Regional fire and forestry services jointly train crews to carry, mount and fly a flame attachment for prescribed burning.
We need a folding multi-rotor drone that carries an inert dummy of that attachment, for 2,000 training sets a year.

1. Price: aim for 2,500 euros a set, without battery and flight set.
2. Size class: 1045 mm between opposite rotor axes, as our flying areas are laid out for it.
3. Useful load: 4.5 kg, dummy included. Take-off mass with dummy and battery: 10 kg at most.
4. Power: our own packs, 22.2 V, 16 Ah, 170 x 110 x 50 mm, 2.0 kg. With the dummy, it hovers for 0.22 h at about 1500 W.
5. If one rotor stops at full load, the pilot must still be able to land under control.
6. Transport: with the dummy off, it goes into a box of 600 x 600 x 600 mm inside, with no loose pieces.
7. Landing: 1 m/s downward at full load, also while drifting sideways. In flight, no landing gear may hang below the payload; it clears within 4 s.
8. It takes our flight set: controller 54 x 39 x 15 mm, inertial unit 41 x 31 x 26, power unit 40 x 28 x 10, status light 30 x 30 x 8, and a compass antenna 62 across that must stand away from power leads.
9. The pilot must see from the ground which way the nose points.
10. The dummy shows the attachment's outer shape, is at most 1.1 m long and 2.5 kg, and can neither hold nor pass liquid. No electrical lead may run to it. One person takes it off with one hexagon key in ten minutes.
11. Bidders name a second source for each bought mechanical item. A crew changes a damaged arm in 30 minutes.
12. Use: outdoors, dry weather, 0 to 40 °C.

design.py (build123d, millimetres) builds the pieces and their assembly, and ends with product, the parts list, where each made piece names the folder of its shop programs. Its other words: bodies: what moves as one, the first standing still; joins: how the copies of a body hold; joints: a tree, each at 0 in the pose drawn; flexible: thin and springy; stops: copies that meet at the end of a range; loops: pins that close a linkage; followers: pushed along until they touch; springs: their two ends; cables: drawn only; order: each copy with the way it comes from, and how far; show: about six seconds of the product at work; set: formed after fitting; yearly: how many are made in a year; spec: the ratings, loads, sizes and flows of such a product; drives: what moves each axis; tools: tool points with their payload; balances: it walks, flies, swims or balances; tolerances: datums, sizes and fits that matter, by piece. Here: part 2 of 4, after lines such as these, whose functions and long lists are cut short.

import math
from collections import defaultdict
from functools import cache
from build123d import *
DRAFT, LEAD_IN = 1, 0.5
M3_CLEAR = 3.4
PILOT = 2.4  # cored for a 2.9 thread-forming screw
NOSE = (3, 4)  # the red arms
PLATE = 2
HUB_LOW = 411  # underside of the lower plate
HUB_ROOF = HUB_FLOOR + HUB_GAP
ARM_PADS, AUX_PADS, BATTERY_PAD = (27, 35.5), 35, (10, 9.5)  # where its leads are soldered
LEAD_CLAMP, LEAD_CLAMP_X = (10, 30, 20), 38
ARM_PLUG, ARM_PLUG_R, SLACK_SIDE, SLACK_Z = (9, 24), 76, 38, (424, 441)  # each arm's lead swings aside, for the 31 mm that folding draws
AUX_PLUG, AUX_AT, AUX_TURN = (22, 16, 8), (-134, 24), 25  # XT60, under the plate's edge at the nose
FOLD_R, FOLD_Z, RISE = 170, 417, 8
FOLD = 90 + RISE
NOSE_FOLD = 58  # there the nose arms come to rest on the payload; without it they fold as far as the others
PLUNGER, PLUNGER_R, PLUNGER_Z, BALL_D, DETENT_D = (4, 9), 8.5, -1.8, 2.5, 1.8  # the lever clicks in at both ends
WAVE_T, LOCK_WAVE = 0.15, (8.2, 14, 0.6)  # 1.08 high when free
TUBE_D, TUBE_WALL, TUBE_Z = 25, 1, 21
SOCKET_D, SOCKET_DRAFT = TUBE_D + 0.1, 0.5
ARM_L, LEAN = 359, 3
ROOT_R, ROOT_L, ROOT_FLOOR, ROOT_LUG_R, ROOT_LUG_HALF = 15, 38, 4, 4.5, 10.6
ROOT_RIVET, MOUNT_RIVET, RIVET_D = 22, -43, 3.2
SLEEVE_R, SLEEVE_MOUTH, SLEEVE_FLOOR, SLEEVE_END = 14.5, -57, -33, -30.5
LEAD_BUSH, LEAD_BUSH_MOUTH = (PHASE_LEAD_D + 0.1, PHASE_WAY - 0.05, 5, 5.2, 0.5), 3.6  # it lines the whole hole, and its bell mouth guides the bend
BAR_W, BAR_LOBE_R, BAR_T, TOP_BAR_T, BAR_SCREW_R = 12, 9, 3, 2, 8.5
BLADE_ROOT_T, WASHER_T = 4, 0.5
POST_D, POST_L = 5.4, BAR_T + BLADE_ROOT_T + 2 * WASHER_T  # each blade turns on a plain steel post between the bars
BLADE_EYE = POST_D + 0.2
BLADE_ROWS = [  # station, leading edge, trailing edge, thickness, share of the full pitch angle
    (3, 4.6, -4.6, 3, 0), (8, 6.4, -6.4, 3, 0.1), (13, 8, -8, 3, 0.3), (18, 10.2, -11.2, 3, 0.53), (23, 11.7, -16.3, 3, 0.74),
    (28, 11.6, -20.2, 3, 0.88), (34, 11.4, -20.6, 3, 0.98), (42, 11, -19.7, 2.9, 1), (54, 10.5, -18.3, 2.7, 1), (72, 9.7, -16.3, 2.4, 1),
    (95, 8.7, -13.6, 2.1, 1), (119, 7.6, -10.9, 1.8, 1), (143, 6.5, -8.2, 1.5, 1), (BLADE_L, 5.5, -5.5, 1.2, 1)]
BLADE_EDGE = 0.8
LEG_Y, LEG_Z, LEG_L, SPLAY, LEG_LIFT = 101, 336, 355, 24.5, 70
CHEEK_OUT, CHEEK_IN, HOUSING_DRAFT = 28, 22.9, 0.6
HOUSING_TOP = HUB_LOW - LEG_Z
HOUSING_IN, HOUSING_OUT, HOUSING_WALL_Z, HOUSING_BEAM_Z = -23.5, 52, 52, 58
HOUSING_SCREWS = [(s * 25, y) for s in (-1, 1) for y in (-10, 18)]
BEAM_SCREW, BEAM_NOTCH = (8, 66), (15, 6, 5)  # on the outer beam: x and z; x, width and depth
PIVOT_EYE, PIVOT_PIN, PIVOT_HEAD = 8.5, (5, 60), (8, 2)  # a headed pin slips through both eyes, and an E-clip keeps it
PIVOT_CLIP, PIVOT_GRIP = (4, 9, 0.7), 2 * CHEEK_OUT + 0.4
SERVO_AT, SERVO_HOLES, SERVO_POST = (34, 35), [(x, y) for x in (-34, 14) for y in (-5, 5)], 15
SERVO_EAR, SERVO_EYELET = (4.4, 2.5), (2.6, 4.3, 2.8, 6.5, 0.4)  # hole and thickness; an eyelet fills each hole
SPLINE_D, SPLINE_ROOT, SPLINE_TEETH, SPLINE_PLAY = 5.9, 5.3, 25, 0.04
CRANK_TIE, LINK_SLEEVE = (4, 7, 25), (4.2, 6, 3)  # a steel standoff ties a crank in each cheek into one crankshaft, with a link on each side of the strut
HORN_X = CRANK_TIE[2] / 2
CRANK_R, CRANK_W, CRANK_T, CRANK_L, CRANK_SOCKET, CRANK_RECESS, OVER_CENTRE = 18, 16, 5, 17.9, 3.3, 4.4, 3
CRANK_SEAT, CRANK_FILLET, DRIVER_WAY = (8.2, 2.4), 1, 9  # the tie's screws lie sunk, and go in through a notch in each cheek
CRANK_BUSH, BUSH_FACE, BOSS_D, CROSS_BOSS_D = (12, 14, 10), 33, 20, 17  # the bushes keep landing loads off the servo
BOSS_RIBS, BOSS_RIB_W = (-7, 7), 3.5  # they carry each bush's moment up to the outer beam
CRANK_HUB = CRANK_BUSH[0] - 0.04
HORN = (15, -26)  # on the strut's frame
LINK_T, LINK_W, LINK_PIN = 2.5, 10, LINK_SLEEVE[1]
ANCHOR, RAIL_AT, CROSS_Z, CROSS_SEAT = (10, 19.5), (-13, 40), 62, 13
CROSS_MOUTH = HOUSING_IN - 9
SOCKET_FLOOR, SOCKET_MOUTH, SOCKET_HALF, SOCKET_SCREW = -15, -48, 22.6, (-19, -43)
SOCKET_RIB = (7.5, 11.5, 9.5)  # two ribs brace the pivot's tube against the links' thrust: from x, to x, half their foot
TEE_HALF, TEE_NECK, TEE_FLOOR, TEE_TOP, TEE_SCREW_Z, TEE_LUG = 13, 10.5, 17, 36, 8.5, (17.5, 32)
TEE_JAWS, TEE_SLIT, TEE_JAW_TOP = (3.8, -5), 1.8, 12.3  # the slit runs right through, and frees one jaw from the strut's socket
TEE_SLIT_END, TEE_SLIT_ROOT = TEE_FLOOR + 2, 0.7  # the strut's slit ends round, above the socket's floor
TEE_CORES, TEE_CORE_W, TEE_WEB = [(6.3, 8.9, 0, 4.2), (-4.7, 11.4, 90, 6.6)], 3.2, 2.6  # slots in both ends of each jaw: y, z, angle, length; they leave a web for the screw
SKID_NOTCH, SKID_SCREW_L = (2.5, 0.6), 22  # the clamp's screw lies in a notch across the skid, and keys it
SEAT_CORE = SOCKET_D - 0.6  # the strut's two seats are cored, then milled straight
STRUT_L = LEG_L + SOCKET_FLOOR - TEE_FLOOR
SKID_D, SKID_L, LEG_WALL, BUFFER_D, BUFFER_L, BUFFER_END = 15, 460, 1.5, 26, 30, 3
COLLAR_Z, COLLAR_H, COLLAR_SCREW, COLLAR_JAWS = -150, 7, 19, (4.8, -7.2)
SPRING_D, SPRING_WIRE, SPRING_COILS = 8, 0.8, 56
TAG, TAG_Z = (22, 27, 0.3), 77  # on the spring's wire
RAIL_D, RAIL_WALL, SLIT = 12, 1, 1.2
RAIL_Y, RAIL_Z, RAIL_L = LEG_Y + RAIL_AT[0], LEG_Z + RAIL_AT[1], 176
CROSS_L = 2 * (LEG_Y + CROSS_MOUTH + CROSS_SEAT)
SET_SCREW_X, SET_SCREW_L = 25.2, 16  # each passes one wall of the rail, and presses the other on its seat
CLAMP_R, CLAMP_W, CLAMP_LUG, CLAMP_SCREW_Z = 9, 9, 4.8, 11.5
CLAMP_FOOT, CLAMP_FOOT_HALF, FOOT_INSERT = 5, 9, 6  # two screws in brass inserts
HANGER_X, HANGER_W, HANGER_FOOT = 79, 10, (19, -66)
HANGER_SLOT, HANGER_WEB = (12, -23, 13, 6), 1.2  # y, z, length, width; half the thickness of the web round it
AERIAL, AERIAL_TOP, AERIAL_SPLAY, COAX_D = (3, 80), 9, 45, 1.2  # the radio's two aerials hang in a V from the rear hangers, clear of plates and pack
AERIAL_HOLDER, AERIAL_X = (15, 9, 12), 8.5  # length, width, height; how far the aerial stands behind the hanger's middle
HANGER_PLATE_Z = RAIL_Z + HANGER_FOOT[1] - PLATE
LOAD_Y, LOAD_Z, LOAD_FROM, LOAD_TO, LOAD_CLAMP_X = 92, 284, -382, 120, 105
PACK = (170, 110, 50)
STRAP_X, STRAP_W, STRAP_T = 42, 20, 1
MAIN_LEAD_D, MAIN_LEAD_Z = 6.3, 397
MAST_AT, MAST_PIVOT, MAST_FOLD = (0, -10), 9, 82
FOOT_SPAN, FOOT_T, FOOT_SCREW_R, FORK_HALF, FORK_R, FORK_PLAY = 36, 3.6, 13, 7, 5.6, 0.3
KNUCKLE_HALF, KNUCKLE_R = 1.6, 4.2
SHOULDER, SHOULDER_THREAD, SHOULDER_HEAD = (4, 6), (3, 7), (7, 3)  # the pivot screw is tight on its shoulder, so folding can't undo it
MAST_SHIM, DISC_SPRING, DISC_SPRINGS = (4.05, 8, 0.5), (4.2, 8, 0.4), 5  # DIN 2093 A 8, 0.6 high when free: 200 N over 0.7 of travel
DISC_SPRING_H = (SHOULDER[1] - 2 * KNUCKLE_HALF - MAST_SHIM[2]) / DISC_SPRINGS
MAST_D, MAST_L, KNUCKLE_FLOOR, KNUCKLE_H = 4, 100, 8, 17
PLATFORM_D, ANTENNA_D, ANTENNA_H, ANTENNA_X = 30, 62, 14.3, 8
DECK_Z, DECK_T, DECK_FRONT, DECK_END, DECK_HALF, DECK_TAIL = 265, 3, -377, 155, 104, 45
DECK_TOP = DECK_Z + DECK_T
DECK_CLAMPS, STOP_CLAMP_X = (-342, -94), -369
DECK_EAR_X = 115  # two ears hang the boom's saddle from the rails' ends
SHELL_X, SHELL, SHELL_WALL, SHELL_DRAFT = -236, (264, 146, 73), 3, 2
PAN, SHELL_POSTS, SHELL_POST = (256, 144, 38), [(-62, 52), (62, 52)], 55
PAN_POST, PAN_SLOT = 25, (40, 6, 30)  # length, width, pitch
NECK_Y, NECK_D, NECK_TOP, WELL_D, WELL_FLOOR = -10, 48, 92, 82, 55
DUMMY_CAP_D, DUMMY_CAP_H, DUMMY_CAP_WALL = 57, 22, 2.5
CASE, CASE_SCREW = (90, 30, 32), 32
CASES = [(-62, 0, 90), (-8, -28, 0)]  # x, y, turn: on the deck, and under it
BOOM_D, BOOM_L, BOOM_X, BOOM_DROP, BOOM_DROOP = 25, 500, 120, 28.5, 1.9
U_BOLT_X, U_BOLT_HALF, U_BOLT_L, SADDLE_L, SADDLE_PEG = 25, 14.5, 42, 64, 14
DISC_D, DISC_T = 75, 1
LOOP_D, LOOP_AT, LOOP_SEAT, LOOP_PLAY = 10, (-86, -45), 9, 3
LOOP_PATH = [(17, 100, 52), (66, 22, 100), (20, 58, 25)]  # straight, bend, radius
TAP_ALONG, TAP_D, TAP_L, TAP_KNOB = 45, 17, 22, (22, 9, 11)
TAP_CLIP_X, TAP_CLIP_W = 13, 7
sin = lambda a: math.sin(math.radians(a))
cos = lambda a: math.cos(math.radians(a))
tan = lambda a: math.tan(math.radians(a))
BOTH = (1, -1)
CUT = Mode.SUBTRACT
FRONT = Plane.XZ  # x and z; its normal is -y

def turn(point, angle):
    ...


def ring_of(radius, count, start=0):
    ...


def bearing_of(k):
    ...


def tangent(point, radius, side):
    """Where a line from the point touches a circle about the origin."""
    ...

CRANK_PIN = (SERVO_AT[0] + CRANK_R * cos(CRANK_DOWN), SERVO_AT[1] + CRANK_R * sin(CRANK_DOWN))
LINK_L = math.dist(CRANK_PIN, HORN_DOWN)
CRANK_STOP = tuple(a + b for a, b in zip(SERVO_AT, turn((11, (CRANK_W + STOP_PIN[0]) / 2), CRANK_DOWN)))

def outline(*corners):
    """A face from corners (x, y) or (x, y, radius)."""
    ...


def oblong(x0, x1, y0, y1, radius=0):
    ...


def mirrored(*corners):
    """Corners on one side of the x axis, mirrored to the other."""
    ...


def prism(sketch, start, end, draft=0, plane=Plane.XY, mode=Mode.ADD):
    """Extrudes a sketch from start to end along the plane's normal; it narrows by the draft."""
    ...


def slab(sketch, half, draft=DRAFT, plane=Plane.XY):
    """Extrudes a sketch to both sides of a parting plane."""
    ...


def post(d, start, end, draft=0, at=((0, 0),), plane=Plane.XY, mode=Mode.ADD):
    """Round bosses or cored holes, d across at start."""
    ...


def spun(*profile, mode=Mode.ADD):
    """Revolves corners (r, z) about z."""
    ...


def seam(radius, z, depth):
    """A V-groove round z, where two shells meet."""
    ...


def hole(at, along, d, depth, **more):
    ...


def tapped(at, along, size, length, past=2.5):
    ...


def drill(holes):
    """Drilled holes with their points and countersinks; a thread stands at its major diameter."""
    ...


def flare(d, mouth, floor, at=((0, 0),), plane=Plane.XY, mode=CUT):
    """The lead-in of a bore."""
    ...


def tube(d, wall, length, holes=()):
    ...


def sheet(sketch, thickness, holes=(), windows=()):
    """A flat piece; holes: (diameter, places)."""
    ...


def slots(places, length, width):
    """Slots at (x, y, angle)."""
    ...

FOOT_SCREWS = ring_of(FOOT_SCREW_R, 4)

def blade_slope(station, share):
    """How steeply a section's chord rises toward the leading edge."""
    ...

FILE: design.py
@cache
def make_blade_ccw():
    with BuildPart() as blade:
        for station, lead, trail, thick, share in BLADE_ROWS:
            chord, edge, slope = lead - trail, BLADE_EDGE / 2, blade_slope(station, share)
            crown = min(thick - BLADE_EDGE, 0.13 * chord)
            at = lambda part, high: (trail + part * chord, (trail + part * chord) * slope + high)
            with BuildSketch(Plane.YZ.offset(station)):  # flat below, fullest about a quarter of the chord behind the leading edge
                with BuildLine():
                    Polyline(at(1, edge), at(1, -edge), at(0, -edge), at(0, edge))
                    Bezier(at(0, edge), at(0.55, edge + 1.1 * crown), at(0.95, edge + 1.5 * crown), at(1, edge))
                make_face()
        loft()
        slab(slots([(7.5, 0, 0)], 27, BAR_W), BLADE_ROOT_T / 2, 3)
        post(BLADE_EYE, -BLADE_ROOT_T, BLADE_ROOT_T, mode=CUT)
    return blade.part


@cache
def make_blade_cw():
    with BuildPart() as blade:
        add(mirror(make_blade_ccw(), Plane.XZ, mode=Mode.PRIVATE))
    return blade.part


# ---------------------------------------------------------------- landing gear

SERVO_POSTS = [(SERVO_AT[0] + y, SERVO_AT[1] + z) for y, z in SERVO_HOLES]


def housing_holes():
    """Both cheeks are drilled alike, so that one housing serves either side. The bushes' seats are reamed in line."""
    through = [((0, 0), 4.8, PIVOT_PIN[0] + 0.03), (ANCHOR, 2.8, 2.97), (CRANK_STOP, 2.8, 2.97), (RAIL_AT, 11.8, RAIL_D + 0.1)]
    seat = CRANK_BUSH[1]
    holes = [hole((BUSH_FACE, *SERVO_AT), (-1, 0, 0), seat - 0.5, 2 * BUSH_FACE + 3, ream=seat, countersink=seat + 2 * LEAD_IN),
             hole((-BUSH_FACE, *SERVO_AT), (1, 0, 0), seat - 0.5, 2, countersink=seat + 2 * LEAD_IN)]
    for s in BOTH:
        holes += [hole((s * CHEEK_OUT, *at), (-s, 0, 0), d, 9, ream=ream, countersink=round(ream + 2 * LEAD_IN)) for at, d, ream in through]
        holes += [tapped((s * CHEEK_OUT, *at), (-s, 0, 0), 2.5, 7.5) for at in SERVO_POSTS]
        holes += [tapped((s * SET_SCREW_X, HOUSING_IN, RAIL_AT[1]), (0, 1, 0), 3, 7, 2), tapped((s * BEAM_SCREW[0], HOUSING_OUT, BEAM_SCREW[1]), (0, -1, 0), 3, 6.5, 2)]
    return holes + [tapped((x, y, HOUSING_TOP), (0, 0, -1), 3, 7) for x, y in HOUSING_SCREWS] + [hole((0, CROSS_MOUTH, CROSS_Z), (0, 1, 0), RAIL_D + 0.1, CROSS_SEAT + 3, countersink=RAIL_D + 2 * LEAD_IN)]


def beam_notches():
    x, width, depth = BEAM_NOTCH
    with BuildPart() as notches:
        for side in BOTH:
            prism(oblong(side * x - width / 2, side * x + width / 2, HOUSING_OUT - 2, HOUSING_OUT + 2, 0.8), HOUSING_TOP, HOUSING_TOP - depth, 3)
    return notches.part


def housing_gap():
    with BuildPart() as gap:
        prism(oblong(-CHEEK_IN, CHEEK_IN, HOUSING_IN - 8, HOUSING_OUT + 8), -12, HOUSING_TOP + 1, HOUSING_DRAFT)
    return gap.part


@cache
def make_leg_housing(drilled=True):
    inner, outer = (HOUSING_IN, 30), (21, 17)
    with BuildSketch() as cheek:
        add(outline((HOUSING_IN, HOUSING_TOP + 2), (*inner, 6), tangent(inner, PIVOT_EYE, 1), tangent(outer, PIVOT_EYE, -1), (*outer, 8), (HOUSING_OUT, outer[1], 6), (HOUSING_OUT, HOUSING_TOP + 2)))
        Circle(PIVOT_EYE)
    with BuildPart() as housing:
        slab(cheek.sketch, CHEEK_OUT, DRAFT, Plane.YZ)
        split(bisect_by=Plane.XY.offset(HOUSING_TOP), keep=Keep.BOTTOM)
        with BuildPart(mode=CUT):
            add(housing_gap())
            prism(oblong(-30, 30, HOUSING_IN - 9, HOUSING_IN + 5), HOUSING_TOP + 1, HOUSING_WALL_Z, DRAFT, mode=CUT)  # inner wall
            prism(oblong(-30, 30, HOUSING_OUT - 4.5, HOUSING_OUT + 9), HOUSING_TOP + 1, HOUSING_BEAM_Z, DRAFT, mode=CUT)  # outer beam
        add(beam_notches(), mode=CUT)
        post(CROSS_BOSS_D, -HOUSING_IN - 1, -CROSS_MOUTH, DRAFT, [(0, CROSS_Z)], FRONT)
        post(RAIL_D - 1, -CROSS_MOUTH, 1 - CROSS_MOUTH - CROSS_SEAT, 1.5, [(0, CROSS_Z)], FRONT, CUT)  # cored, then drilled
        for side in BOTH:
            post(BOSS_D, side * CHEEK_OUT, side * BUSH_FACE, 2, [SERVO_AT], Plane.YZ)
            for y in (SERVO_AT[0] + offset for offset in BOSS_RIBS):
                prism(oblong(y - BOSS_RIB_W / 2, y + BOSS_RIB_W / 2, SERVO_AT[1] + 3, HOUSING_TOP - 2, 1), side * CHEEK_OUT, side * BUSH_FACE, 2, Plane.YZ)
            post(CRANK_BUSH[1] - 1, side * BUSH_FACE, side * (CHEEK_IN - 2), 1.5, [SERVO_AT], Plane.YZ, CUT)
            prism(oblong(-16, 21, 49, 63, 3), side * CHEEK_OUT, side * (CHEEK_OUT - 3.5), 3, Plane.YZ, CUT)
            post(DRIVER_WAY, side * CHEEK_OUT, side * (CHEEK_IN - 2), 1.5, [CRANK_PIN], Plane.YZ, CUT)
            prism(oblong(6, 21, 26, 44, 3), side * CHEEK_OUT, side * (CHEEK_OUT - 3.5), 3, Plane.YZ, CUT)
        drill(housing_holes() if drilled else [])
    return housing.part


def spline_corners(play=0):
    """The servo's 25-tooth spline."""
    return [turn(((SPLINE_ROOT if k % 2 else SPLINE_D) / 2 + play, 0), 180 * k / SPLINE_TEETH) for k in range(2 * SPLINE_TEETH)]


def crank_holes():
    hub = [hole((0, 0, CRANK_L), (0, 0, -1), d, depth) for d, depth in ((SPLINE_ROOT, CRANK_SOCKET + 1), (M3_CLEAR, CRANK_L))]
    return hub + [hole((CRANK_R, 0, 0), (0, 0, 1), CRANK_TIE[0] + 0.1, CRANK_T)]


@cache
def make_leg_crank(drilled=True):
    """One casting serves as the driven crank and as the idler."""
    r, foot = CRANK_HUB / 2, CRANK_HUB / 2 + CRANK_FILLET + 0.5
    with BuildPart() as crank:
        prism(slots([(CRANK_R / 2, 0, 0)], CRANK_R + CRANK_W, CRANK_W), CRANK_T, 0, 1.5)
        if drilled:
            spun((0, CRANK_T - 1), (foot, CRANK_T - 1), (foot, CRANK_T), (r, CRANK_T, CRANK_FILLET), (r, CRANK_L - LEAD_IN), (r - LEAD_IN, CRANK_L), (0, CRANK_L))
        else:
            spun((0, CRANK_T), (foot - 0.3, CRANK_T), (r + 0.5, CRANK_T + 1.5), (r + 0.2, CRANK_L), (0, CRANK_L))  # stock to mill
        post(CRANK_SEAT[0], CRANK_T, CRANK_T - CRANK_SEAT[1], 3, [(CRANK_R, 0)], mode=CUT)
        post(6.5, 0, CRANK_RECESS, 3, mode=CUT)
        for end in (CRANK_RECESS, CRANK_L):
            post(3.1, end, CRANK_L / 2, 1.5, mode=CUT)
        if drilled:
            prism(outline(*spline_corners(SPLINE_PLAY)), CRANK_L, CRANK_L - CRANK_SOCKET, mode=CUT)
            drill(crank_holes())
    return crank.part


@cache
def make_leg_link(eye=LINK_PIN + 0.1):
    return sheet(slots([(LINK_L / 2, 0, 0)], LINK_L + LINK_W, LINK_W), LINK_T, [(eye, [(0, 0), (LINK_L, 0)])])


def socket_holes():
    y, z = SOCKET_SCREW
    horns = [tapped((s * HORN_X, *HORN), (-s, 0, 0), 4, 7, 2) for s in BOTH]
    return horns + [hole((6, y, z), (-1, 0, 0), M3_CLEAR, 5.5), tapped((-6, y, z), (1, 0, 0), 3, 6.5, 2), hole((-SOCKET_HALF, 0, 0), (1, 0, 0), PIVOT_PIN[0] - 0.1, 2 * SOCKET_HALF + 1, ream=PIVOT_PIN[0] + 0.1, countersink=6)]


def strut_seat(mouth, floor):
    post(SOCKET_D, mouth, floor, mode=CUT)
    flare(SOCKET_D, mouth, floor)


def strut_bore():
    with BuildPart() as bore:
        post(SEAT_CORE, SOCKET_MOUTH, SOCKET_FLOOR, SOCKET_DRAFT)
        prism(oblong(-1.2, 1.2, -26, -10), SOCKET_MOUTH, SOCKET_MOUTH + 18, DRAFT)  # the slit
    return bore.part


@cache
def make_leg_socket(drilled=True):
    """The strut runs down -z; it parts at y = 0."""
    (y, z), (x0, x1, foot) = HORN, SOCKET_RIB
    rib = outline(*[(s * u, v) for s in BOTH for u, v in ((5, -1), (foot, SOCKET_FLOOR + 2), (foot, SOCKET_FLOOR + 1))[::s]])
    with BuildPart() as socket:
        spun((0, SOCKET_MOUTH), (ROOT_R, SOCKET_MOUTH), (ROOT_R, SOCKET_FLOOR + 2), (0, SOCKET_FLOOR + 4))
        post(11, -SOCKET_HALF, SOCKET_HALF, plane=Plane.YZ)
        slab(outline((-13, SOCKET_FLOOR + 1), (13, SOCKET_FLOOR + 1), (20, -2), (-20, -2)), 2.5, 2, FRONT)
        for side in BOTH:  # the spring's wire runs between the two ribs and the two horns
            with BuildPart():
                slab(oblong(side * x0, side * x1, SOCKET_FLOOR, 0), foot + 1, DRAFT, FRONT)
                prism(rib, -20, 20, plane=Plane.YZ, mode=Mode.INTERSECT)
            with BuildPart():
                prism(oblong(side * (HORN_X - 5), side * (HORN_X + 0.25), z - 11, z + 11), 0, -y - 5, DRAFT, FRONT)
                prism(outline((0, z - 10), (y + 4.5, z - 4.5, 4), (y + 4.5, z + 4.5, 4), (0, z + 10)), -20, 20, plane=Plane.YZ, mode=Mode.INTERSECT)
        prism(oblong(-6.3, 6.3, SOCKET_MOUTH, SOCKET_MOUTH + 10), 0, 3.8 - SOCKET_SCREW[0], DRAFT, FRONT)  # clamp lugs
        add(strut_bore(), mode=CUT)
        for side in BOTH:
            post(4.4, side * SOCKET_HALF, 0, DRAFT, plane=Plane.YZ, mode=CUT)
        if drilled:
            strut_seat(SOCKET_MOUTH, SOCKET_FLOOR)
            drill(socket_holes())
    return socket.part


@cache
def make_strut():
    return tube(TUBE_D, LEG_WALL, STRUT_L)


def tee_holes():
    x, z = TEE_LUG
    pinch = [hole((0, TEE_NECK, TEE_SCREW_Z), (0, -1, 0), 3.2, 2 * TEE_NECK - 5), tapped((0, -TEE_NECK, TEE_SCREW_Z), (0, 1, 0), 3, 5, 1)]
    lug = [hole((x, TEE_JAWS[0], z), (0, -1, 0), 2.8, 3.6), tapped((x, TEE_JAWS[1], z), (0, 1, 0), 2.5, 4.5, 2)]
    return pinch + lug + [hole((TEE_HALF, 0, 0), (-1, 0, 0), SKID_D - 0.5, 2 * TEE_HALF + 2, ream=SKID_D + 0.1)]


def tee_bore():
    with BuildPart() as bore:
        prism(oblong(0, TEE_LUG[0] + 6, -TEE_SLIT / 2, TEE_SLIT / 2), TEE_TOP, TEE_SLIT_END, 0.6)  # the strut's slit
        fillet(bore.edges().filter_by(Axis.X).group_by(Axis.Z)[0], TEE_SLIT_ROOT)
        post(SEAT_CORE, TEE_TOP, TEE_FLOOR, SOCKET_DRAFT)
    return bore.part


@cache
def make_tee(drilled=True):
    """The skid runs along x, the strut up z; it parts at x = 0. The skid's bore is cored, then reamed straight."""
    (x, z), half, top = TEE_LUG, TEE_SLIT / 2, TEE_JAW_TOP
    slit = outline((-half, 0), (half, 0), (half, top, 0.5), (SLEEVE_R, top), (SLEEVE_R, top + TEE_SLIT), (-half, top + TEE_SLIT, 1.2))
    with BuildSketch() as neck:
        Circle(TEE_NECK)
        add(oblong(-TEE_NECK, TEE_NECK, 0, TEE_FLOOR - 1))
    with BuildPart() as tee:
        slab(neck.sketch, TEE_HALF, DRAFT, Plane.YZ)
        spun((0, TEE_FLOOR - 4), (SLEEVE_R, TEE_FLOOR - 1.5), (SLEEVE_R, TEE_TOP), (0, TEE_TOP))
        prism(oblong(TEE_JAWS[1] - 0.1, TEE_JAWS[0] + 0.1, z - 3.6, z + 3.6), 12, x + 3.6, DRAFT, Plane.YZ)  # clamp lugs
        add(tee_bore(), mode=CUT)
        for side in BOTH:
            prism(slit, side * TEE_HALF, 0, 0.6, Plane.YZ, CUT)
            post(SKID_D - 0.7, side * TEE_HALF, 0, DRAFT, plane=Plane.YZ, mode=CUT)
            post(SKID_D + 0.1 + 2 * LEAD_IN, side * TEE_HALF, side * (TEE_HALF - 1.2), 45, plane=Plane.YZ, mode=CUT)
            for *at, length in TEE_CORES:
                prism(slots([at], length, TEE_CORE_W), side * TEE_HALF, side * TEE_WEB, DRAFT, Plane.YZ, CUT)
        if drilled:
            strut_seat(TEE_TOP, TEE_FLOOR)
            drill(tee_holes())
    return tee.part


@cache
def make_skid():
    (width, depth), length = SKID_NOTCH, SKID_L - 2 * BUFFER_END
    with BuildPart() as skid:
        add(tube(SKID_D, LEG_WALL, length))
        prism(oblong(-SKID_D, SKID_D, SKID_D / 2 - depth, SKID_D), (length - width) / 2, (length + width) / 2, mode=CUT)
    return skid.part


@cache
def make_skid_buffer():
    r, bore = BUFFER_D / 2, SKID_D / 2 - 0.15
    with BuildPart() as buffer:
        spun((0, 0), (r - 2.5, 0, 1.5), (r - 1.3, 6), (r - 3.2, 6.5), (r - 3.2, 9), (r - 0.7, 9.5), (r, 15), (r - 0.7, 20.5), (r - 3.2, 21), (r - 3.2, 23.5), (r - 1.3, 24), (r - 2.5, BUFFER_L, 1.5),
             (bore, BUFFER_L), (bore, BUFFER_END), (0, BUFFER_END))
    return buffer.part


def collar_holes():
    return [hole((COLLAR_JAWS[0], COLLAR_SCREW, COLLAR_H / 2), (-1, 0, 0), M3_CLEAR, 4.5), tapped((COLLAR_JAWS[1], COLLAR_SCREW, COLLAR_H / 2), (1, 0, 0), 3, 7.6, 2)]


@cache
def make_spring_collar(drilled=True):
    with BuildSketch() as plan:
        Circle(SLEEVE_R + 0.3)
        add(oblong(*COLLAR_JAWS, 0, COLLAR_SCREW + 3.6, 1.5))
    with BuildPart() as collar:
        prism(plan.sketch, 0, COLLAR_H, 0.6)
        post(SOCKET_D + 0.1, COLLAR_H, 0, SOCKET_DRAFT, mode=CUT)
        prism(oblong(-1.2, 1.2, 0, 30), COLLAR_H, 0, 0.6, mode=CUT)  # the spring's eye hangs in the slit
        drill(collar_holes() if drilled else [])
    return collar.part


SPRING_EYE = turn((COLLAR_SCREW, COLLAR_Z + COLLAR_H / 2), SPLAY)
SPRING_SPAN = math.dist(ANCHOR, SPRING_EYE)


@cache
def make_leg_spring():
    """From the eye on the collar's screw up z: the coil, then the wire to the anchor pin. Its turns are rings"""
    wire, eye = SPRING_WIRE / 2, 1.5 + SPRING_WIRE / 2 + 0.02
    ribs = [(SPRING_D / 2 - 0.4 * (k % 2), 8 + SPRING_COILS * k / 56) for k in range(57)]
    with BuildPart() as spring:
        spun((0, eye), (wire, eye), (wire, 7), *ribs, (wire, 9 + SPRING_COILS), (wire, 70), (1.3, 70), (1.3, 76), (wire, 76), (wire, SPRING_SPAN - eye), (0, SPRING_SPAN - eye))
        post(SPRING_D - 2.4, 9, 7 + SPRING_COILS, mode=CUT)
        for z in (0, SPRING_SPAN):
            with Locations((0, 0, z)):
                Torus(eye, wire - 0.01, rotation=(0, 90, 0))
    return spring.part


# ---------------------------------------------------------------- rails

def rail_holes():
    return [hole((-RAIL_D / 2, 0, RAIL_L / 2 + s * SET_SCREW_X), (1, 0, 0), 3.1, 3) for s in BOTH]


@cache
def make_rail():
    return tube(RAIL_D, RAIL_WALL, RAIL_L, rail_holes())


@cache
def make_cross_tube():
    return tube(RAIL_D, RAIL_WALL, CROSS_L)


@cache
def make_payload_rail():
    return tube(RAIL_D, RAIL_WALL, LOAD_TO - LOAD_FROM)


def clamp_holes():
    return [hole((0, CLAMP_LUG, CLAMP_SCREW_Z), (0, -1, 0), M3_CLEAR, 4.6), hole((0, -CLAMP_LUG, CLAMP_SCREW_Z), (0, 1, 0), 4, 4.3)]


def foot_screws(x, y):
    return [(x, y + s * CLAMP_FOOT) for s in BOTH]


def split_clamp(body, width, foot, drilled, windows=(), recesses=()):
    """A slit ring about x on a body that ends in a foot, which two screws fix to a plate."""
    with BuildSketch() as profile:
        Circle(CLAMP_R)
        add(oblong(-CLAMP_LUG, CLAMP_LUG, 0, CLAMP_SCREW_Z + 3.6, 1.5))
        add(body)
    with BuildPart() as clamp:
        slab(profile.sketch, width / 2, DRAFT, Plane.YZ)
        split(bisect_by=Plane.XY.offset(foot[1]))
        for side in BOTH:
            post(RAIL_D + 0.15, side * width / 2, 0, 0.6, plane=Plane.YZ, mode=CUT)
            flare(RAIL_D + 0.15, side * width / 2, 0, plane=Plane.YZ)
            for window in (oblong(-SLIT / 2 - 0.1, SLIT / 2 + 0.1, 0, 20), *windows):
                prism(window, side * width / 2, 0, DRAFT, Plane.YZ, CUT)
            for recess in (oblong(foot[0] - 1.4, foot[0] + 1.4, foot[1] + 1.8, foot[1] + FOOT_INSERT + 1, 0.6), *recesses):
                prism(recess, side * width / 2, side * HANGER_WEB, DRAFT, Plane.YZ, CUT)
        post(4, foot[1], foot[1] + FOOT_INSERT + 1, at=foot_screws(0, foot[0]), mode=CUT)
        drill(clamp_holes() if drilled else [])
    return clamp.part

@cache
def make_hanger(drilled=True):
    (y, z), half = HANGER_FOOT, CLAMP_FOOT_HALF
    body = outline((-7.5, 0), (-7.5, -38, 4), (y - half, z + 8), (y - half, z - 1), (y + half, z - 1), (y + half, z + 8), (31, -38, 4), (31, -8, 4), (6, -4))
    windows = [outline((-2, -39, 1), (26.8, -39, 1), (y + 5.2, z + 10, 1.2), (y - 5.5, z + 10, 1.2)), slots([(*HANGER_SLOT[:2], 90)], *HANGER_SLOT[2:])]
    return split_clamp(body, HANGER_W, HANGER_FOOT, drilled, windows, [outline((-4.5, -9.5, 2), (8, -8, 2), (28, -11, 2), (28, -36, 2), (-4.5, -36, 2))])


@cache
def make_rail_clamp(drilled=True):
    drop = HANGER_PLATE_Z - LOAD_Z
    return split_clamp(oblong(-CLAMP_FOOT_HALF, CLAMP_FOOT_HALF, -drop - 1, -3), CLAMP_W, (0, -drop), drilled, recesses=[oblong(-6, 6, -drop + 9.5, -9, 1)])


@cache
def make_deck_clamp(drilled=True):
    drop = LOAD_Z - DECK_TOP
    return split_clamp(outline(*[(s * y, z) for s in BOTH for y, z in ((4.2, -5), (CLAMP_FOOT_HALF, 8.5 - drop), (CLAMP_FOOT_HALF, -drop - 1))[::s]]), CLAMP_W, (0, -drop), drilled)


HANGER_PLATE_HOLES = foot_screws(0, 0) + foot_screws(LOAD_CLAMP_X - HANGER_X, LOAD_Y - RAIL_Y - HANGER_FOOT[0])


@cache
def make_hanger_plate():
    return sheet(outline((-7, -25, 4), (33, -25, 4), (33, -2, 4), (4, 15, 5), (-7, 15, 4)), PLATE, [(M3_CLEAR, HANGER_PLATE_HOLES)])


# ---------------------------------------------------------------- antenna mast

def foot_holes():
    """The screw's head and its springs lie in one cheek, and press the knuckle on the other."""
    feet = [tapped((x, y, 0), (0, 0, 1), 2.5, FOOT_T + 1.5) for x, y in FOOT_SCREWS]
    return feet + [hole((0, -FORK_HALF, MAST_PIVOT), (0, 1, 0), DISC_SPRING[1] + 0.2, FORK_HALF - KNUCKLE_HALF + 0.2), tapped((0, FORK_HALF, MAST_PIVOT), (0, -1, 0), SHOULDER_THREAD[0], 6.6, 1.5)]


@cache
def make_mast_foot(drilled=True):
    rise = (MAST_PIVOT - FOOT_T) * tan(0.6)  # the cheeks' draft, up to the pivot
    with BuildSketch() as cross:
        for angle in (0, 90):
            SlotOverall(FOOT_SPAN, 8, rotation=angle)
        add(oblong(-FORK_R - 1.2, FORK_R + 1.2, -FORK_HALF - 0.6, FORK_HALF + 0.6, 1))
    with BuildSketch() as cheek:
        with Locations((0, MAST_PIVOT)):
            Circle(FORK_R)
        add(outline(*[(s * x, z) for s in BOTH for x, z in ((FORK_R + 0.4, 0), (FORK_R, MAST_PIVOT))[::s]]))
    with BuildPart() as foot:
        prism(cross.sketch, 0, FOOT_T, 3)
        for k, at in enumerate(ring_of(FOOT_SCREW_R - 0.5, 4)):
            prism(slots([(*at, 90 * k)], 8, 3.6), FOOT_T, FOOT_T - 0.6, 5, mode=CUT)
        for side, inner in zip(BOTH, (KNUCKLE_HALF, KNUCKLE_HALF + FORK_PLAY)):
            with BuildPart():
                prism(oblong(-8, 8, side * (inner - rise), side * (FORK_HALF + rise)), FOOT_T, MAST_PIVOT + FORK_R + 1, 0.6)
                prism(cheek.sketch, -8, 8, plane=FRONT, mode=Mode.INTERSECT)
        prism(oblong(KNUCKLE_R - 0.05, FORK_R + 0.7, -KNUCKLE_HALF - 1.5, KNUCKLE_HALF + 1.5), FOOT_T - 0.5, MAST_PIVOT + 3, 0.6)  # stops the mast upright
        drill(foot_holes() if drilled else [])
    return foot.part


def knuckle_holes():
    return [hole((0, -KNUCKLE_HALF, 0), (0, 1, 0), SHOULDER[0] + 0.1, 2 * KNUCKLE_HALF + 1)]


@cache
def make_mast_knuckle(drilled=True):
    neck = FORK_R + 0.3
    with BuildSketch() as tongue:
        Circle(KNUCKLE_R)
        add(outline(*[(s * x, z) for s in BOTH for x, z in ((KNUCKLE_R, 0), (KNUCKLE_R, 3.5), (3.2, neck + 1))[::s]]))
    with BuildPart() as knuckle:
        slab(tongue.sketch, KNUCKLE_HALF, 2, FRONT)
        spun((0, neck), (KNUCKLE_R, neck + 0.2), (KNUCKLE_R, KNUCKLE_H), (0, KNUCKLE_H))
        post(MAST_D + 0.1, KNUCKLE_H, KNUCKLE_FLOOR, mode=CUT)
        drill(knuckle_holes() if drilled else [])
    return knuckle.part


@cache
def make_mast_rod():
    return tube(MAST_D, 0, MAST_L)


@cache
def make_mast_platform():
    with BuildPart() as platform:
        post(PLATFORM_D, 0, 2, 2)
        post(7.5, 0, -8, DRAFT)
        post(MAST_D + 0.1, -8, 0, mode=CUT)
    return platform.part


# ---------------------------------------------------------------- inert payload dummy

DECK_CLAMP_AT = [(x, s * LOAD_Y) for x in (*DECK_CLAMPS, DECK_EAR_X) for s in BOTH] + [(STOP_CLAMP_X, -LOAD_Y)]
CASE_SCREWS = [(s * CASE_SCREW, 0) for s in BOTH]


@cache
def make_deck():
    shape = mirrored((DECK_FRONT, DECK_HALF, 8), (-93, DECK_HALF, 8), (-56, DECK_TAIL + 12, 20), (40, DECK_TAIL + 12, 20), (60, DECK_TAIL, 20),
                     (DECK_EAR_X - 16, DECK_TAIL - 6, 8), (DECK_EAR_X - 7, DECK_HALF, 4), (DECK_EAR_X + 7, DECK_HALF, 4), (DECK_EAR_X + 16, DECK_TAIL - 11, 8), (DECK_END, DECK_TAIL - 15, 8))
    cases = [(x + u, y + v) for x, y, a in CASES for u, v in (turn(p, a) for p in CASE_SCREWS)]
    posts = [(SHELL_X + x, y) for x, y in SHELL_POSTS]
    bolts = [(BOOM_X + a * U_BOLT_X, b * U_BOLT_HALF) for a in BOTH for b in BOTH]
    holes = [(M3_CLEAR, [p for at in DECK_CLAMP_AT for p in foot_screws(*at)]), (3.2, cases), (4.5, posts + bolts), (4.2, [(BOOM_X + s * SADDLE_PEG, 0) for s in BOTH]), (18, [(-22, 0), (BOOM_X, 0)])]
    return sheet(shape, DECK_T, holes, [slots([(SHELL_X, s * 83, 0) for s in BOTH], 22, 4), oblong(SHELL_X - 110, SHELL_X + 110, -55, 38, 15)])


def dome(size, inset, radius):
    """A drafted box with a rounded top, made smaller all round by inset."""
    l, w, h = size
    with BuildPart() as body:
        prism(oblong(-l / 2 + inset, l / 2 - inset, -w / 2 + inset, w / 2 - inset, radius + 4 - inset), 0, h - inset, SHELL_DRAFT)
        fillet(body.edges().group_by(Axis.Z)[-1], radius - inset)
    return body.part


def well_outline(grow):
    return slots([(0, NECK_Y - 50, 90)], 100 + WELL_D + 2 * grow, WELL_D + 2 * grow)


def shell_body(inset):
    l, w, h = SHELL
    with BuildPart() as body:
        add(dome(SHELL, inset, 15))
        if not inset:
            with BuildPart():  # a bead runs round the well and down the side
                add(dome(SHELL, -1.5, 15))
                prism(well_outline(4.5), 0, h + 2, DRAFT, mode=Mode.INTERSECT)
                prism(well_outline(-0.2), h + 2, 0, DRAFT, mode=CUT)
        prism(well_outline(inset + 0.5), h + 3, WELL_FLOOR - inset, 5, mode=CUT)
        with BuildPart(mode=CUT):
            prism(oblong(-77 - inset, 77 + inset, 37 - inset, w, 8 + inset), h + 3, h - 5 - inset, 8)
            post(WELL_D + 21 - 2 * inset, h - 6 - inset, h + 4, 8, [(0, NECK_Y)], mode=CUT)
        post(NECK_D - 2 * inset, WELL_FLOOR - inset, NECK_TOP - inset, 2, [(0, NECK_Y)])  # closed on top
    return body.part


@cache
def make_dummy_shell():
    l, w, h = SHELL
    with BuildPart() as grooves:
        for y, start in ((-24, 62), (0, 62), (24, 84)):
            prism(oblong(-l, -start, y - 5.5, y + 5.5, 4), h + 1, h - 19, 2)
            prism(oblong(68, l, y - 5.5, y + 5.5, 4), h + 1, h - 19, 2)
        add(dome(SHELL, 1.5, 15), mode=CUT)
    with BuildPart() as shell:
        add(shell_body(0))
        prism(oblong(-l / 2 - 3, l / 2 + 3, -w / 2 - 3, w / 2 + 3, 22), 0, SHELL_WALL, SHELL_DRAFT)
        add(shell_body(SHELL_WALL), mode=CUT)
        add(grooves.part, mode=CUT)
        post(15, h - 7, SHELL_POST, 2, SHELL_POSTS)
        post(9.5, h, SHELL_POST + SHELL_WALL, 2, SHELL_POSTS, mode=CUT)
        post(4.5, SHELL_POST, h, at=SHELL_POSTS, mode=CUT)
        post(7, h - 5, h - 5.8, 20, [(0, SHELL_POSTS[0][1] + 3)], mode=CUT)
    return shell.part


def loop_path():
    """The loop in the plane XZ, from its front end: its edges, up to its other end."""
    at, heading, edges = Vector(0, 0, 0), -90, []
    way = lambda a: Vector(cos(a), 0, sin(a))
    for straight, bend, radius in LOOP_PATH:
        start = at + way(heading) * straight
        centre = start + way(heading + 90) * radius
        middle, end = (centre + way(heading - 90 + part * bend) * radius for part in (0.5, 1))
        edges += [Edge.make_line(at, start), Edge.make_three_point_arc(start, middle, end)]
        at, heading = end, heading + bend
    return edges + [Edge.make_line(at, (at.X, 0, 0))]


LOOP_SPAN = (loop_path()[-1] @ 1).X
LOOP_SEATS = [(LOOP_AT[0] + x, -LOOP_AT[1]) for x in (0, LOOP_SPAN)]  # in the pan, which hangs upside down
PAN_POSTS = [(x, -y) for x, y in SHELL_POSTS]


@cache
def make_dummy_pan():
    l, w, h = PAN
    with BuildPart() as pan:
        add(dome(PAN, 0, 9))
        add(dome(PAN, SHELL_WALL, 9), mode=CUT)
        post(15, h - 2, PAN_POST, 2, PAN_POSTS)
        post(9.5, h, PAN_POST + SHELL_WALL, 2, PAN_POSTS, mode=CUT)
        post(4.5, PAN_POST, h, at=PAN_POSTS, mode=CUT)
        for d, start, end, draft, mode in ((LOOP_D + 6, h - 2, h - LOOP_SEAT - 2.5, 2, Mode.ADD), (LOOP_D + 0.3, h, h - LOOP_SEAT, 0.6, CUT)):
            post(d, start, end, draft, LOOP_SEATS[:1], mode=mode)
            prism(slots([(*LOOP_SEATS[1], 0)], d + LOOP_PLAY, d), start, end, draft, mode=mode)  # takes up the bent loop's scatter
        prism(slots([(k * PAN_SLOT[2], 0, 90) for k in range(-3, 4)], *PAN_SLOT[:2]), h - SHELL_WALL, h, mode=CUT)  # open slots: it holds no liquid
    return pan.part


@cache
def make_dummy_cap():
    r, h, wall = DUMMY_CAP_D / 2, DUMMY_CAP_H, DUMMY_CAP_WALL
    with BuildPart() as cap:
        spun((r - wall - 0.5, 0), (r, 0), (r - 0.1, 3), (r - 1, 3.5), (r - 1.6, h, 3), (0, h), (0, h - wall), (r - wall - 1.6, h - wall, 1))
        post(14, h - wall, h - wall + 0.7, 30, mode=CUT)  # clears the shell's sprue mark
        grip = prism(oblong(r - 3, r - 0.3, -1.5, 1.5), 3, h - 3, 2, mode=Mode.PRIVATE)
        add([grip.rotate(Axis.Z, 20 * k) for k in range(18)])
        prism(oblong(-r + 3.5, r - 3.5, -1.7, 1.7, 1), h - 1, h + 6, 2)
    return cap.part


@cache
def make_dummy_case():
    l, w, h = CASE
    with BuildPart() as case:
        prism(oblong(-l / 2, l / 2, -w / 2, w / 2, 4), 0, h, DRAFT)
        fillet(case.edges().group_by(Axis.Z)[-1], 2.5)
        prism(oblong(-l / 2 + 2.5, l / 2 - 2.5, -w / 2 + 2.5, w / 2 - 2.5, 1.5), 0, h - 2.5, DRAFT, mode=CUT)
        prism(oblong(-2.5, 2.5, -w, w), 0, h - 2, DRAFT, mode=CUT)  # a slot in each long side drains it, either way up
        post(6.4, h - 2.5, 0, 0.6, CASE_SCREWS)
        post(PILOT + 0.2, 0, 26, 0.5, CASE_SCREWS, mode=CUT)
    return case.part


def boom_holes():
    return [tapped((0, 0, BOOM_L), (0, 0, -1), 5, 11, 3)]


@cache
def make_dummy_boom():
    return tube(BOOM_D, 0, BOOM_L, boom_holes())  # solid rod


@cache
def make_dummy_disc():
    return sheet(Sketch() + Circle(DISC_D / 2), DISC_T, [(5.3, [(0, 0)])])


BOOM_PLANE = Plane((0, 0, -BOOM_DROP), (0, 1, 0), (cos(BOOM_DROOP), 0, -sin(BOOM_DROOP)))  # from the middle of the saddle's top


@cache
def make_boom_saddle():
    half = SADDLE_L / 2
    with BuildPart() as saddle:
        prism(oblong(-half, half, -10.5, 10.5, 3), 0, -BOOM_DROP + 8, DRAFT)
        with BuildPart(mode=CUT):
            for x0, x1 in ((2.5 - half, -SADDLE_PEG - 2), (2 - SADDLE_PEG, SADDLE_PEG - 2), (SADDLE_PEG + 2, half - 2.5)):
                prism(oblong(x0, x1, -8, 8, 1.5), 0, -BOOM_DROP + 10, DRAFT)
                prism(oblong(x1 - 6, x1 - 2, -12, 12), 0, -BOOM_DROP + 10, DRAFT)  # drains the pocket through both sides
            post(BOOM_D + 5, -SADDLE_L, SADDLE_L, plane=BOOM_PLANE, mode=CUT)
        post(BOOM_D, -SADDLE_L, SADDLE_L, plane=BOOM_PLANE, mode=CUT)
        post(4, 0, 2.5, at=[(s * SADDLE_PEG, 0) for s in BOTH])
    return saddle.part


@cache
def make_dummy_loop():
    with BuildPart() as loop:  # solid rod
        with BuildSketch():
            Circle(LOOP_D / 2)
        sweep(path=Wire(loop_path()))
    return loop.part


@cache
def make_dummy_tap():
    """A plain hollow boss that is bonded under the loop, which runs along x."""
    with BuildPart() as tap:
        post(TAP_D, 0, -TAP_L, 2)
        prism(oblong(-9, 9, -7.2, 7.2, 2), 0, -7.4, 2)
        post(TAP_D - 6.5, -TAP_L, -7.4, DRAFT, mode=CUT)
        post(LOOP_D + 0.1, -20, 20, plane=Plane.YZ, mode=CUT)
    return tap.part


@cache
def make_dummy_knob():
    l, w, h = TAP_KNOB
    with BuildPart() as knob:
        post(TAP_D - 1, 0, -2.5, 2)
        prism(oblong(-l / 2, l / 2, -w / 4, w / 4, 1.5), 0, -h, 2)
        post(TAP_D - 6.7, 0, 2.5)
        post(TAP_D - 10.5, 2.5, 0, mode=CUT)
    return knob.part


# ---------------------------------------------------------------- bought parts

HEADS = {("ISO7380", 2.5): (4.7, 1.4, 1.5), ("ISO7380", 3): (5.7, 1.65, 2), ("ISO7380", 4): (7.6, 2.2, 2.5),
         ("ISO4762", 2.5): (4.5, 2.5, 2), ("ISO4762", 3): (5.5, 3, 2.5), ("ISO4762", 4): (7, 4, 3), ("ISO4762", 5): (8.5, 5, 4)}


def hexagon(across):
    return outline(*ring_of(across / 2 / cos(30), 6))


@cache
def make_screw(standard, d, length):
    head, high, key = HEADS[standard, d]
    r, tip = head / 2, 0.12 * d
    crown = [(r, 0.15 * high), (0.78 * r, 0.7 * high), (0.45 * r, high)] if standard == "ISO7380" else [(r, 0.9 * high), (0.9 * r, high)]
    with BuildPart() as screw:
        spun((0, -length), (d / 2 - tip, -length), (d / 2, tip - length), (d / 2, 0), (r, 0), *crown, (0, high))
        prism(hexagon(key), high, 0.4 * high, mode=CUT)
    return screw.part


@cache
def make_tapping_screw():
    with BuildPart() as screw:
        spun((0, -9.5), (0.3, -9.5), (1.45, -7.2), (1.45, 0), (2.75, 0), (2.75, 1.4), (1.8, 2.4), (0, 2.4))
        with Locations((0, 0, 2.4)):
            Box(2.8, 0.6, 2.4, mode=CUT)
            Box(0.6, 2.8, 2.4, mode=CUT)
    return screw.part


@cache
def make_washer_screw(length):
    """Its origin is under the captive washer."""
    with BuildPart() as screw:
        with Locations((0, 0, WASHER_T)):
            add(make_screw("ISO4762", 3, length))
        post(7, 0, WASHER_T)
    return screw.part


@cache
def make_shoulder_screw():
    """The shoulder's end seats on z = 0."""
    (d, length), (m, thread), (head, high) = SHOULDER, SHOULDER_THREAD, SHOULDER_HEAD
    with BuildPart() as screw:
        spun((0, -thread), (m / 2 - 0.3, -thread), (m / 2, 0.3 - thread), (m / 2, -1.5), (1.1, -1.5), (1.1, 0), (d / 2, 0), (d / 2, length),
             (head / 2, length), (head / 2, length + high - 0.3), (head / 2 - 0.3, length + high), (0, length + high))
        prism(hexagon(2), length + high, length + high / 2, mode=CUT)
    return screw.part


@cache
def make_disc_spring():
    """As fitted; its outer edge stands on z = 0."""
    bore, outside, thick = DISC_SPRING
    with BuildPart() as disc:
        spun((outside / 2, 0), (outside / 2, thick), (bore / 2, DISC_SPRING_H), (bore / 2, DISC_SPRING_H - thick))
    return disc.part


@cache
def make_eyelet(bore, outside, length, flange, thick):
    with BuildPart() as eyelet:
        spun((bore / 2, 0), (flange / 2, 0), (flange / 2, thick), (outside / 2, thick), (outside / 2, length - 0.2), (outside / 2 - 0.2, length), (bore / 2, length))
    return eyelet.part


@cache
def make_lead_bush():
    length = LEAD_BUSH[2]
    with BuildPart() as bush:
        add(make_eyelet(*LEAD_BUSH))
        post(LEAD_BUSH_MOUTH, length, length / 3, 10, mode=CUT)
    return bush.part


@cache
def make_blade_post():
    r = POST_D / 2
    with BuildPart() as pivot:
        spun((1.5, -0.8), (3.4, -0.8), (3.4, 0), (r + 0.04, 0), (r + 0.04, BAR_T - 0.5), (r, BAR_T - 0.3), (r, POST_L - 0.3), (r - 0.3, POST_L), (1.5, POST_L))
    return pivot.part


@cache
def make_plunger():
    """Its nose lies on z = 0, and looks down."""
    r, length = PLUNGER[0] / 2, PLUNGER[1]
    with BuildPart() as plunger:
        spun((BALL_D / 2 + 0.02, 0), (r - 0.3, 0), (r, 0.3), (r, length - 0.3), (r - 0.3, length), (0, length), (0, BALL_D + 0.1), (BALL_D / 2 + 0.02, BALL_D + 0.1))
        prism(oblong(-r, r, -0.3, 0.3), length, length - 1, mode=CUT)
    return plunger.part


@cache
def make_ball():
    with BuildPart() as ball:
        Sphere(BALL_D / 2)
    return ball.part


@cache
def make_tag():
    """A label that is folded round the wire, which runs along z."""
    w, h, t = TAG
    with BuildPart() as tag:
        prism(outline((-w / 2, 0, 1), (w / 2, 0, 1), (w / 2, 7, 2), (2, h, 1.5), (-2, h, 1.5), (-w / 2, 7, 2)), -t / 2, t / 2, plane=FRONT)
        post(SPRING_WIRE + 2 * t, 0, h)
        post(SPRING_WIRE + 0.02, 0, h, mode=CUT)
    return tag.part


@cache
def make_band_clip():
    with BuildPart() as clip:
        post(LOOP_D + 1.6, -TAP_CLIP_W / 2, TAP_CLIP_W / 2, plane=Plane.YZ)
        for side in BOTH:
            prism(oblong(-2, 2, side * 2.6, side * 3.4), 4, LOOP_D / 2 + 5)
        post(LOOP_D, -TAP_CLIP_W / 2, TAP_CLIP_W / 2, plane=Plane.YZ, mode=CUT)
    return clip.part


@cache
def make_thumb_screw():
    with BuildPart() as screw:
        spun((0, -10), (1.5, -10), (1.5, 0), (2.5, 0), (2.5, 17), (4.5, 17), (4.5, 28, 1), (0, 28))
    return screw.part


@cache
def make_set_screw():
    with BuildPart() as screw:
        spun((0, -SET_SCREW_L), (1.15, -SET_SCREW_L), (1.5, 0.35 - SET_SCREW_L), (1.5, 0), (0, 0))
        prism(hexagon(1.5), 0, -1.6, mode=CUT)
    return screw.part


@cache
def make_ring(bore, outside, height):
    return tube(outside, (outside - bore) / 2, height)


def wave_edge(d, high):
    wave = (high - WAVE_T) / 2
    return Edge.make_spline([(d / 2 * cos(a), d / 2 * sin(a), wave + wave * cos(3 * a)) for a in range(0, 360, 10)], periodic=True)


@cache
def make_wave_washer(bore, outside, high):
    with BuildPart() as washer:
        extrude(Face.make_surface_from_curves(wave_edge(bore, high), wave_edge(outside, high)), amount=WAVE_T, dir=(0, 0, 1))
    return washer.part


@cache
def make_dowel(d, length):
    with BuildPart() as pin:
        post(d, 0, length)
        chamfer(pin.edges().filter_by(GeomType.CIRCLE), d / 10)
    return pin.part


@cache
def make_standoff(d, across, length, stud=0):
    with BuildPart() as standoff:
        prism(hexagon(across), 0, length)
        if stud:
            post(d, 0, -stud)
        post(d, length, length - 10 if stud else 0, mode=CUT)
    return standoff.part


@cache
def make_press_nut():
    with BuildPart() as nut:
        spun((1.5, -1.5), (2.12, -1.5), (2.12, 0), (2.8, 0), (2.8, 1.5), (1.5, 1.5))
    return nut.part


@cache
def make_lock_nut(d, across):
    with BuildPart() as nut:
        prism(hexagon(across), 0, 0.8 * d)
        post(0.95 * across, 0.8 * d, d + 1, 15)
        post(d, 0, d + 1, mode=CUT)
    return nut.part


@cache
def make_insert(d, length=4):
    with BuildPart() as insert:
        spun((d / 2, -length), (d / 2 + 0.5, -length), (d / 2 + 0.5, 0), (d / 2, 0))
    return insert.part


@cache
def make_e_clip(groove, outside, thick):
    with BuildPart() as clip:
        add(make_ring(groove, outside, thick))
        prism(mirrored((0, groove / 2 - 0.25), (outside / 2 + 0.5, groove / 2 + 0.3)), 0, thick, mode=CUT)
    return clip.part


@cache
def make_pivot_pin():
    """Its head bears on z = 0, and its shank points down."""
    r, length, head, root, groove = PIVOT_PIN[0] / 2, PIVOT_PIN[1], PIVOT_HEAD[0] / 2, PIVOT_CLIP[0] / 2, (0.05 - PIVOT_GRIP, -PIVOT_GRIP - PIVOT_CLIP[2])
    with BuildPart() as pin:
        spun((0, -length), (r - LEAD_IN, -length), (r, 1 - length), (r, groove[1]), (root, groove[1]), (root, groove[0]), (r, groove[0]), (r, 0),
             (head, 0), (head, PIVOT_HEAD[1] - 0.5), (head - 0.5, PIVOT_HEAD[1]), (0, PIVOT_HEAD[1]))
    return pin.part


@cache
def make_rivet():
    r, grip = RIVET_D / 2, ROOT_R - TUBE_D / 2 + TUBE_WALL + 0.15
    with BuildPart() as rivet:
        spun((0, -grip - 3), (r, -grip - 3), (2.3, -grip - 1), (r, -grip), (r, 0), (3.35, 0), (3.35, 0.45), (2.2, 1.1), (1, 1.3), (1, 0.4), (0, 0.4))
    return rivet.part


@cache
def make_rail_plug():
    r = RAIL_D / 2
    with BuildPart() as plug:
        spun((0, -8), (r - RAIL_WALL - 0.3, -8), (r - RAIL_WALL + 0.04, -7), (r - RAIL_WALL + 0.04, 0), (r + 0.3, 0), (r + 0.3, 6, 3), (0, 6))
    return plug.part


@cache
def make_u_bolt():
    with BuildPart() as bolt:
        with BuildLine(FRONT) as path:
            Line((-U_BOLT_HALF, U_BOLT_L), (-U_BOLT_HALF, 0))
            ThreePointArc((-U_BOLT_HALF, 0), (0, -U_BOLT_HALF), (U_BOLT_HALF, 0))
            Line((U_BOLT_HALF, 0), (U_BOLT_HALF, U_BOLT_L))
        with BuildSketch(Plane((-U_BOLT_HALF, 0, U_BOLT_L))):
            Circle(2)
        sweep(path=path.line)
    return bolt.part


@cache
def make_servo_case():
    """Standard servo case, 40 x 20, holes 48 x 10; the ears' underside lies on z = 0."""
    with BuildPart() as case:
        prism(oblong(-30.2, 10.2, -10, 10, 1), -26.7, 10)
        for z in range(-21, -3, 2):  # the middle shell is ribbed
            with BuildPart(mode=CUT):
                prism(oblong(-31, 11, -11, 11), z, z + 0.8)
                prism(oblong(-29.7, 9.7, -9.5, 9.5, 0.5), z, z + 0.8, mode=CUT)
        prism(oblong(-37.2, 17.2, -10, 10, 1.5), 0, SERVO_EAR[1])
        post(13, 10, 11.6)
        post(SERVO_EAR[0], 0, SERVO_EAR[1], at=SERVO_HOLES, mode=CUT)
        post(SPLINE_D + 0.1, 11.6, 7.6, mode=CUT)
    return case.part


@cache
def make_servo_output():
    with BuildPart() as output:
        post(SPLINE_D, 7.6, 12)
        prism(outline(*spline_corners(-0.02)), 12, 15.4)
        post(3, 15.4, 8.4, mode=CUT)
    return output.part


@cache
def make_block(size, radius=3):
    l, w, h = size
    with BuildPart() as block:
        prism(oblong(-l / 2, l / 2, -w / 2, w / 2, radius), 0, h)
        if h > 3:
            chamfer(block.edges().group_by(Axis.Z)[-1], radius / 3)
    return block.part


@cache
def make_lead_clamp():
    with BuildPart() as clamp:
        add(make_block(LEAD_CLAMP, 1.5))
        post(MAIN_LEAD_D, -LEAD_CLAMP[0], LEAD_CLAMP[0], at=[(s * BATTERY_PAD[1], HUB_LOW - MAIN_LEAD_Z) for s in BOTH], plane=Plane.YZ, mode=CUT)
    return clamp.part


@cache
def make_strap():
    half, t = PACK[1] / 2, STRAP_T
    with BuildPart() as strap:
        prism(oblong(-half - t, half + t, -t, PLATE + PACK[2] + t, 1.5), -STRAP_W / 2, STRAP_W / 2, plane=Plane.YZ)
        prism(oblong(-half, half, 0, PLATE + PACK[2]), -STRAP_W / 2, STRAP_W / 2, plane=Plane.YZ, mode=CUT)
    return strap.part


@cache
def make_antenna():
    r, h = ANTENNA_D / 2, ANTENNA_H
    with BuildPart() as antenna:
        spun((0, 0), (r - 7, 0), (r, 4, 1.5), (r, 8, 2), (r - 10, h - 0.6, 8), (0, h))
        seam(r, 5.2, 0.5)
        post(4.5, r - 3, r + 8, 3, [(0, 6)], Plane.YZ)
    return antenna.part


@cache
def make_aerial():
    """From its lead's end up z."""
    r, length = AERIAL[0] / 2, AERIAL[1]
    with BuildPart() as aerial:
        spun((0, 0), (r - 0.5, 0), (r, 1), (r, length, 1), (0, length))
    return aerial.part


def aerial_frame(side):
    return Pos(AERIAL_X, 0, 0) * Rot(180 + side * AERIAL_SPLAY, 0, 0) * Pos(0, 0, -AERIAL_TOP)


@cache
def make_aerial_holder():
    """About the middle of the hanger's slot, which its ribbed foot fills. It stands out along x, and has a way for either side."""
    (length, width, high), (long, wide) = AERIAL_HOLDER, HANGER_SLOT[2:]
    with BuildPart() as holder:
        prism(slots([(0, 0, 90)], length, width), HANGER_WEB, high, plane=Plane.YZ)
        prism(slots([(0, 0, 90)], long - 0.15, wide - 0.15), HANGER_WEB, -HANGER_WEB - 2, plane=Plane.YZ)
        for side in BOTH:
            post(AERIAL[0] - 0.04, 0, 2 * AERIAL_TOP, plane=Plane(aerial_frame(side)), mode=CUT)
    return holder.part


@cache
def make_line_plug(d, length):
    with BuildPart() as plug:
        spun((0, 0), (0.35 * d, 0), (d / 2, length / 5), (d / 2, length * 4 / 5), (0.35 * d, length), (0, length))
        seam(d / 2, length / 2, 0.4)
    return plug.part


# ---------------------------------------------------------------- where each copy goes

places, bodies, joins = defaultdict(list), defaultdict(list, hub=[]), []
joints, stops, loops, followers, drives, springs, cables, order = [], [], [], [], [], [], [], []
FLIP = Rot(180, 0, 0)
WORLD = Location()
UP, DOWN = (0, 0, 1), (0, 0, -1)
OUT, IN, LEFT, RIGHT = (1, 0, 0), (-1, 0, 0), (0, -1, 0), (0, 1, 0)


def put(piece, body, *where):
    """Adds copies of a piece to a body, and gives their names."""
    names = [f"{piece}-{len(places[piece]) + k + 1}" for k in range(len(where))]
    places[piece] += where
    bodies[body] += names
    return names


def point(frame, x=0, y=0, z=0):
    return [round(v, 3) for v in (frame * Pos(x, y, z)).position]


def way(frame, direction):
    return [round(v, 5) for v in (frame * Pos(*direction)).position - frame.position]


def facing(at, along):
    """A place whose z axis points along a direction."""
    return Plane(at, z_dir=along).location


def step(names, frame=WORLD, direction=UP, travel=40):
    return {"put": names, "from": way(frame, direction), "travel": travel}


def group(name, first, *steps):
    order.append({"group": name, "steps": [{"put": first}, *steps]})
    return ["@" + name]


def join(how, host, *names):
    joins.extend([name, host[0], how] for name in names)


def hinge(name, on, moves, frame, axis, **more):
    joints.append({"name": name, "type": "hinge", "on": on, "moves": moves, "at": point(frame), "axis": way(frame, axis), **more})


def cable(d, colour, *route):
    """route: (body, frame, point, direction)"""
    cables.append({"d": d, "finish": colour + " rubber", "through": [[body, point(frame, *at), way(frame, Vector(along).normalized())] for body, frame, at, along in route]})


def level(points, z, turned=WORLD):
    return [Pos(x, y, z) * turned for x, y in points]


AUX_FRAME = Pos(*AUX_AT, HUB_ROOF) * Rot(0, 0, 180 + AUX_TURN)


def hand_of(k):
    """1 for a rotor that turns clockwise, seen from above."""
    return -1 if k % 2 else 1


def fold_of(k):
    return NOSE_FOLD if k in NOSE else FOLD


def spoke(k):
    return Rot(0, 0, bearing_of(k))


def pivot_frame(k):
    return spoke(k) * Pos(FOLD_R, 0, FOLD_Z)


def arm_frame(k):
    return pivot_frame(k) * Rot(0, -RISE, 0)


def pod_frame(k):
    return arm_frame(k) * Pos(ARM_L, 0, TUBE_Z) * Rot(-hand_of(k) * LEAN, 0, 0)


def plug_frame(k):
    return spoke(k) * facing((ARM_PLUG_R, hand_of(k) * SLACK_SIDE, SLACK_Z[k % 2]), (1, 0, 0))
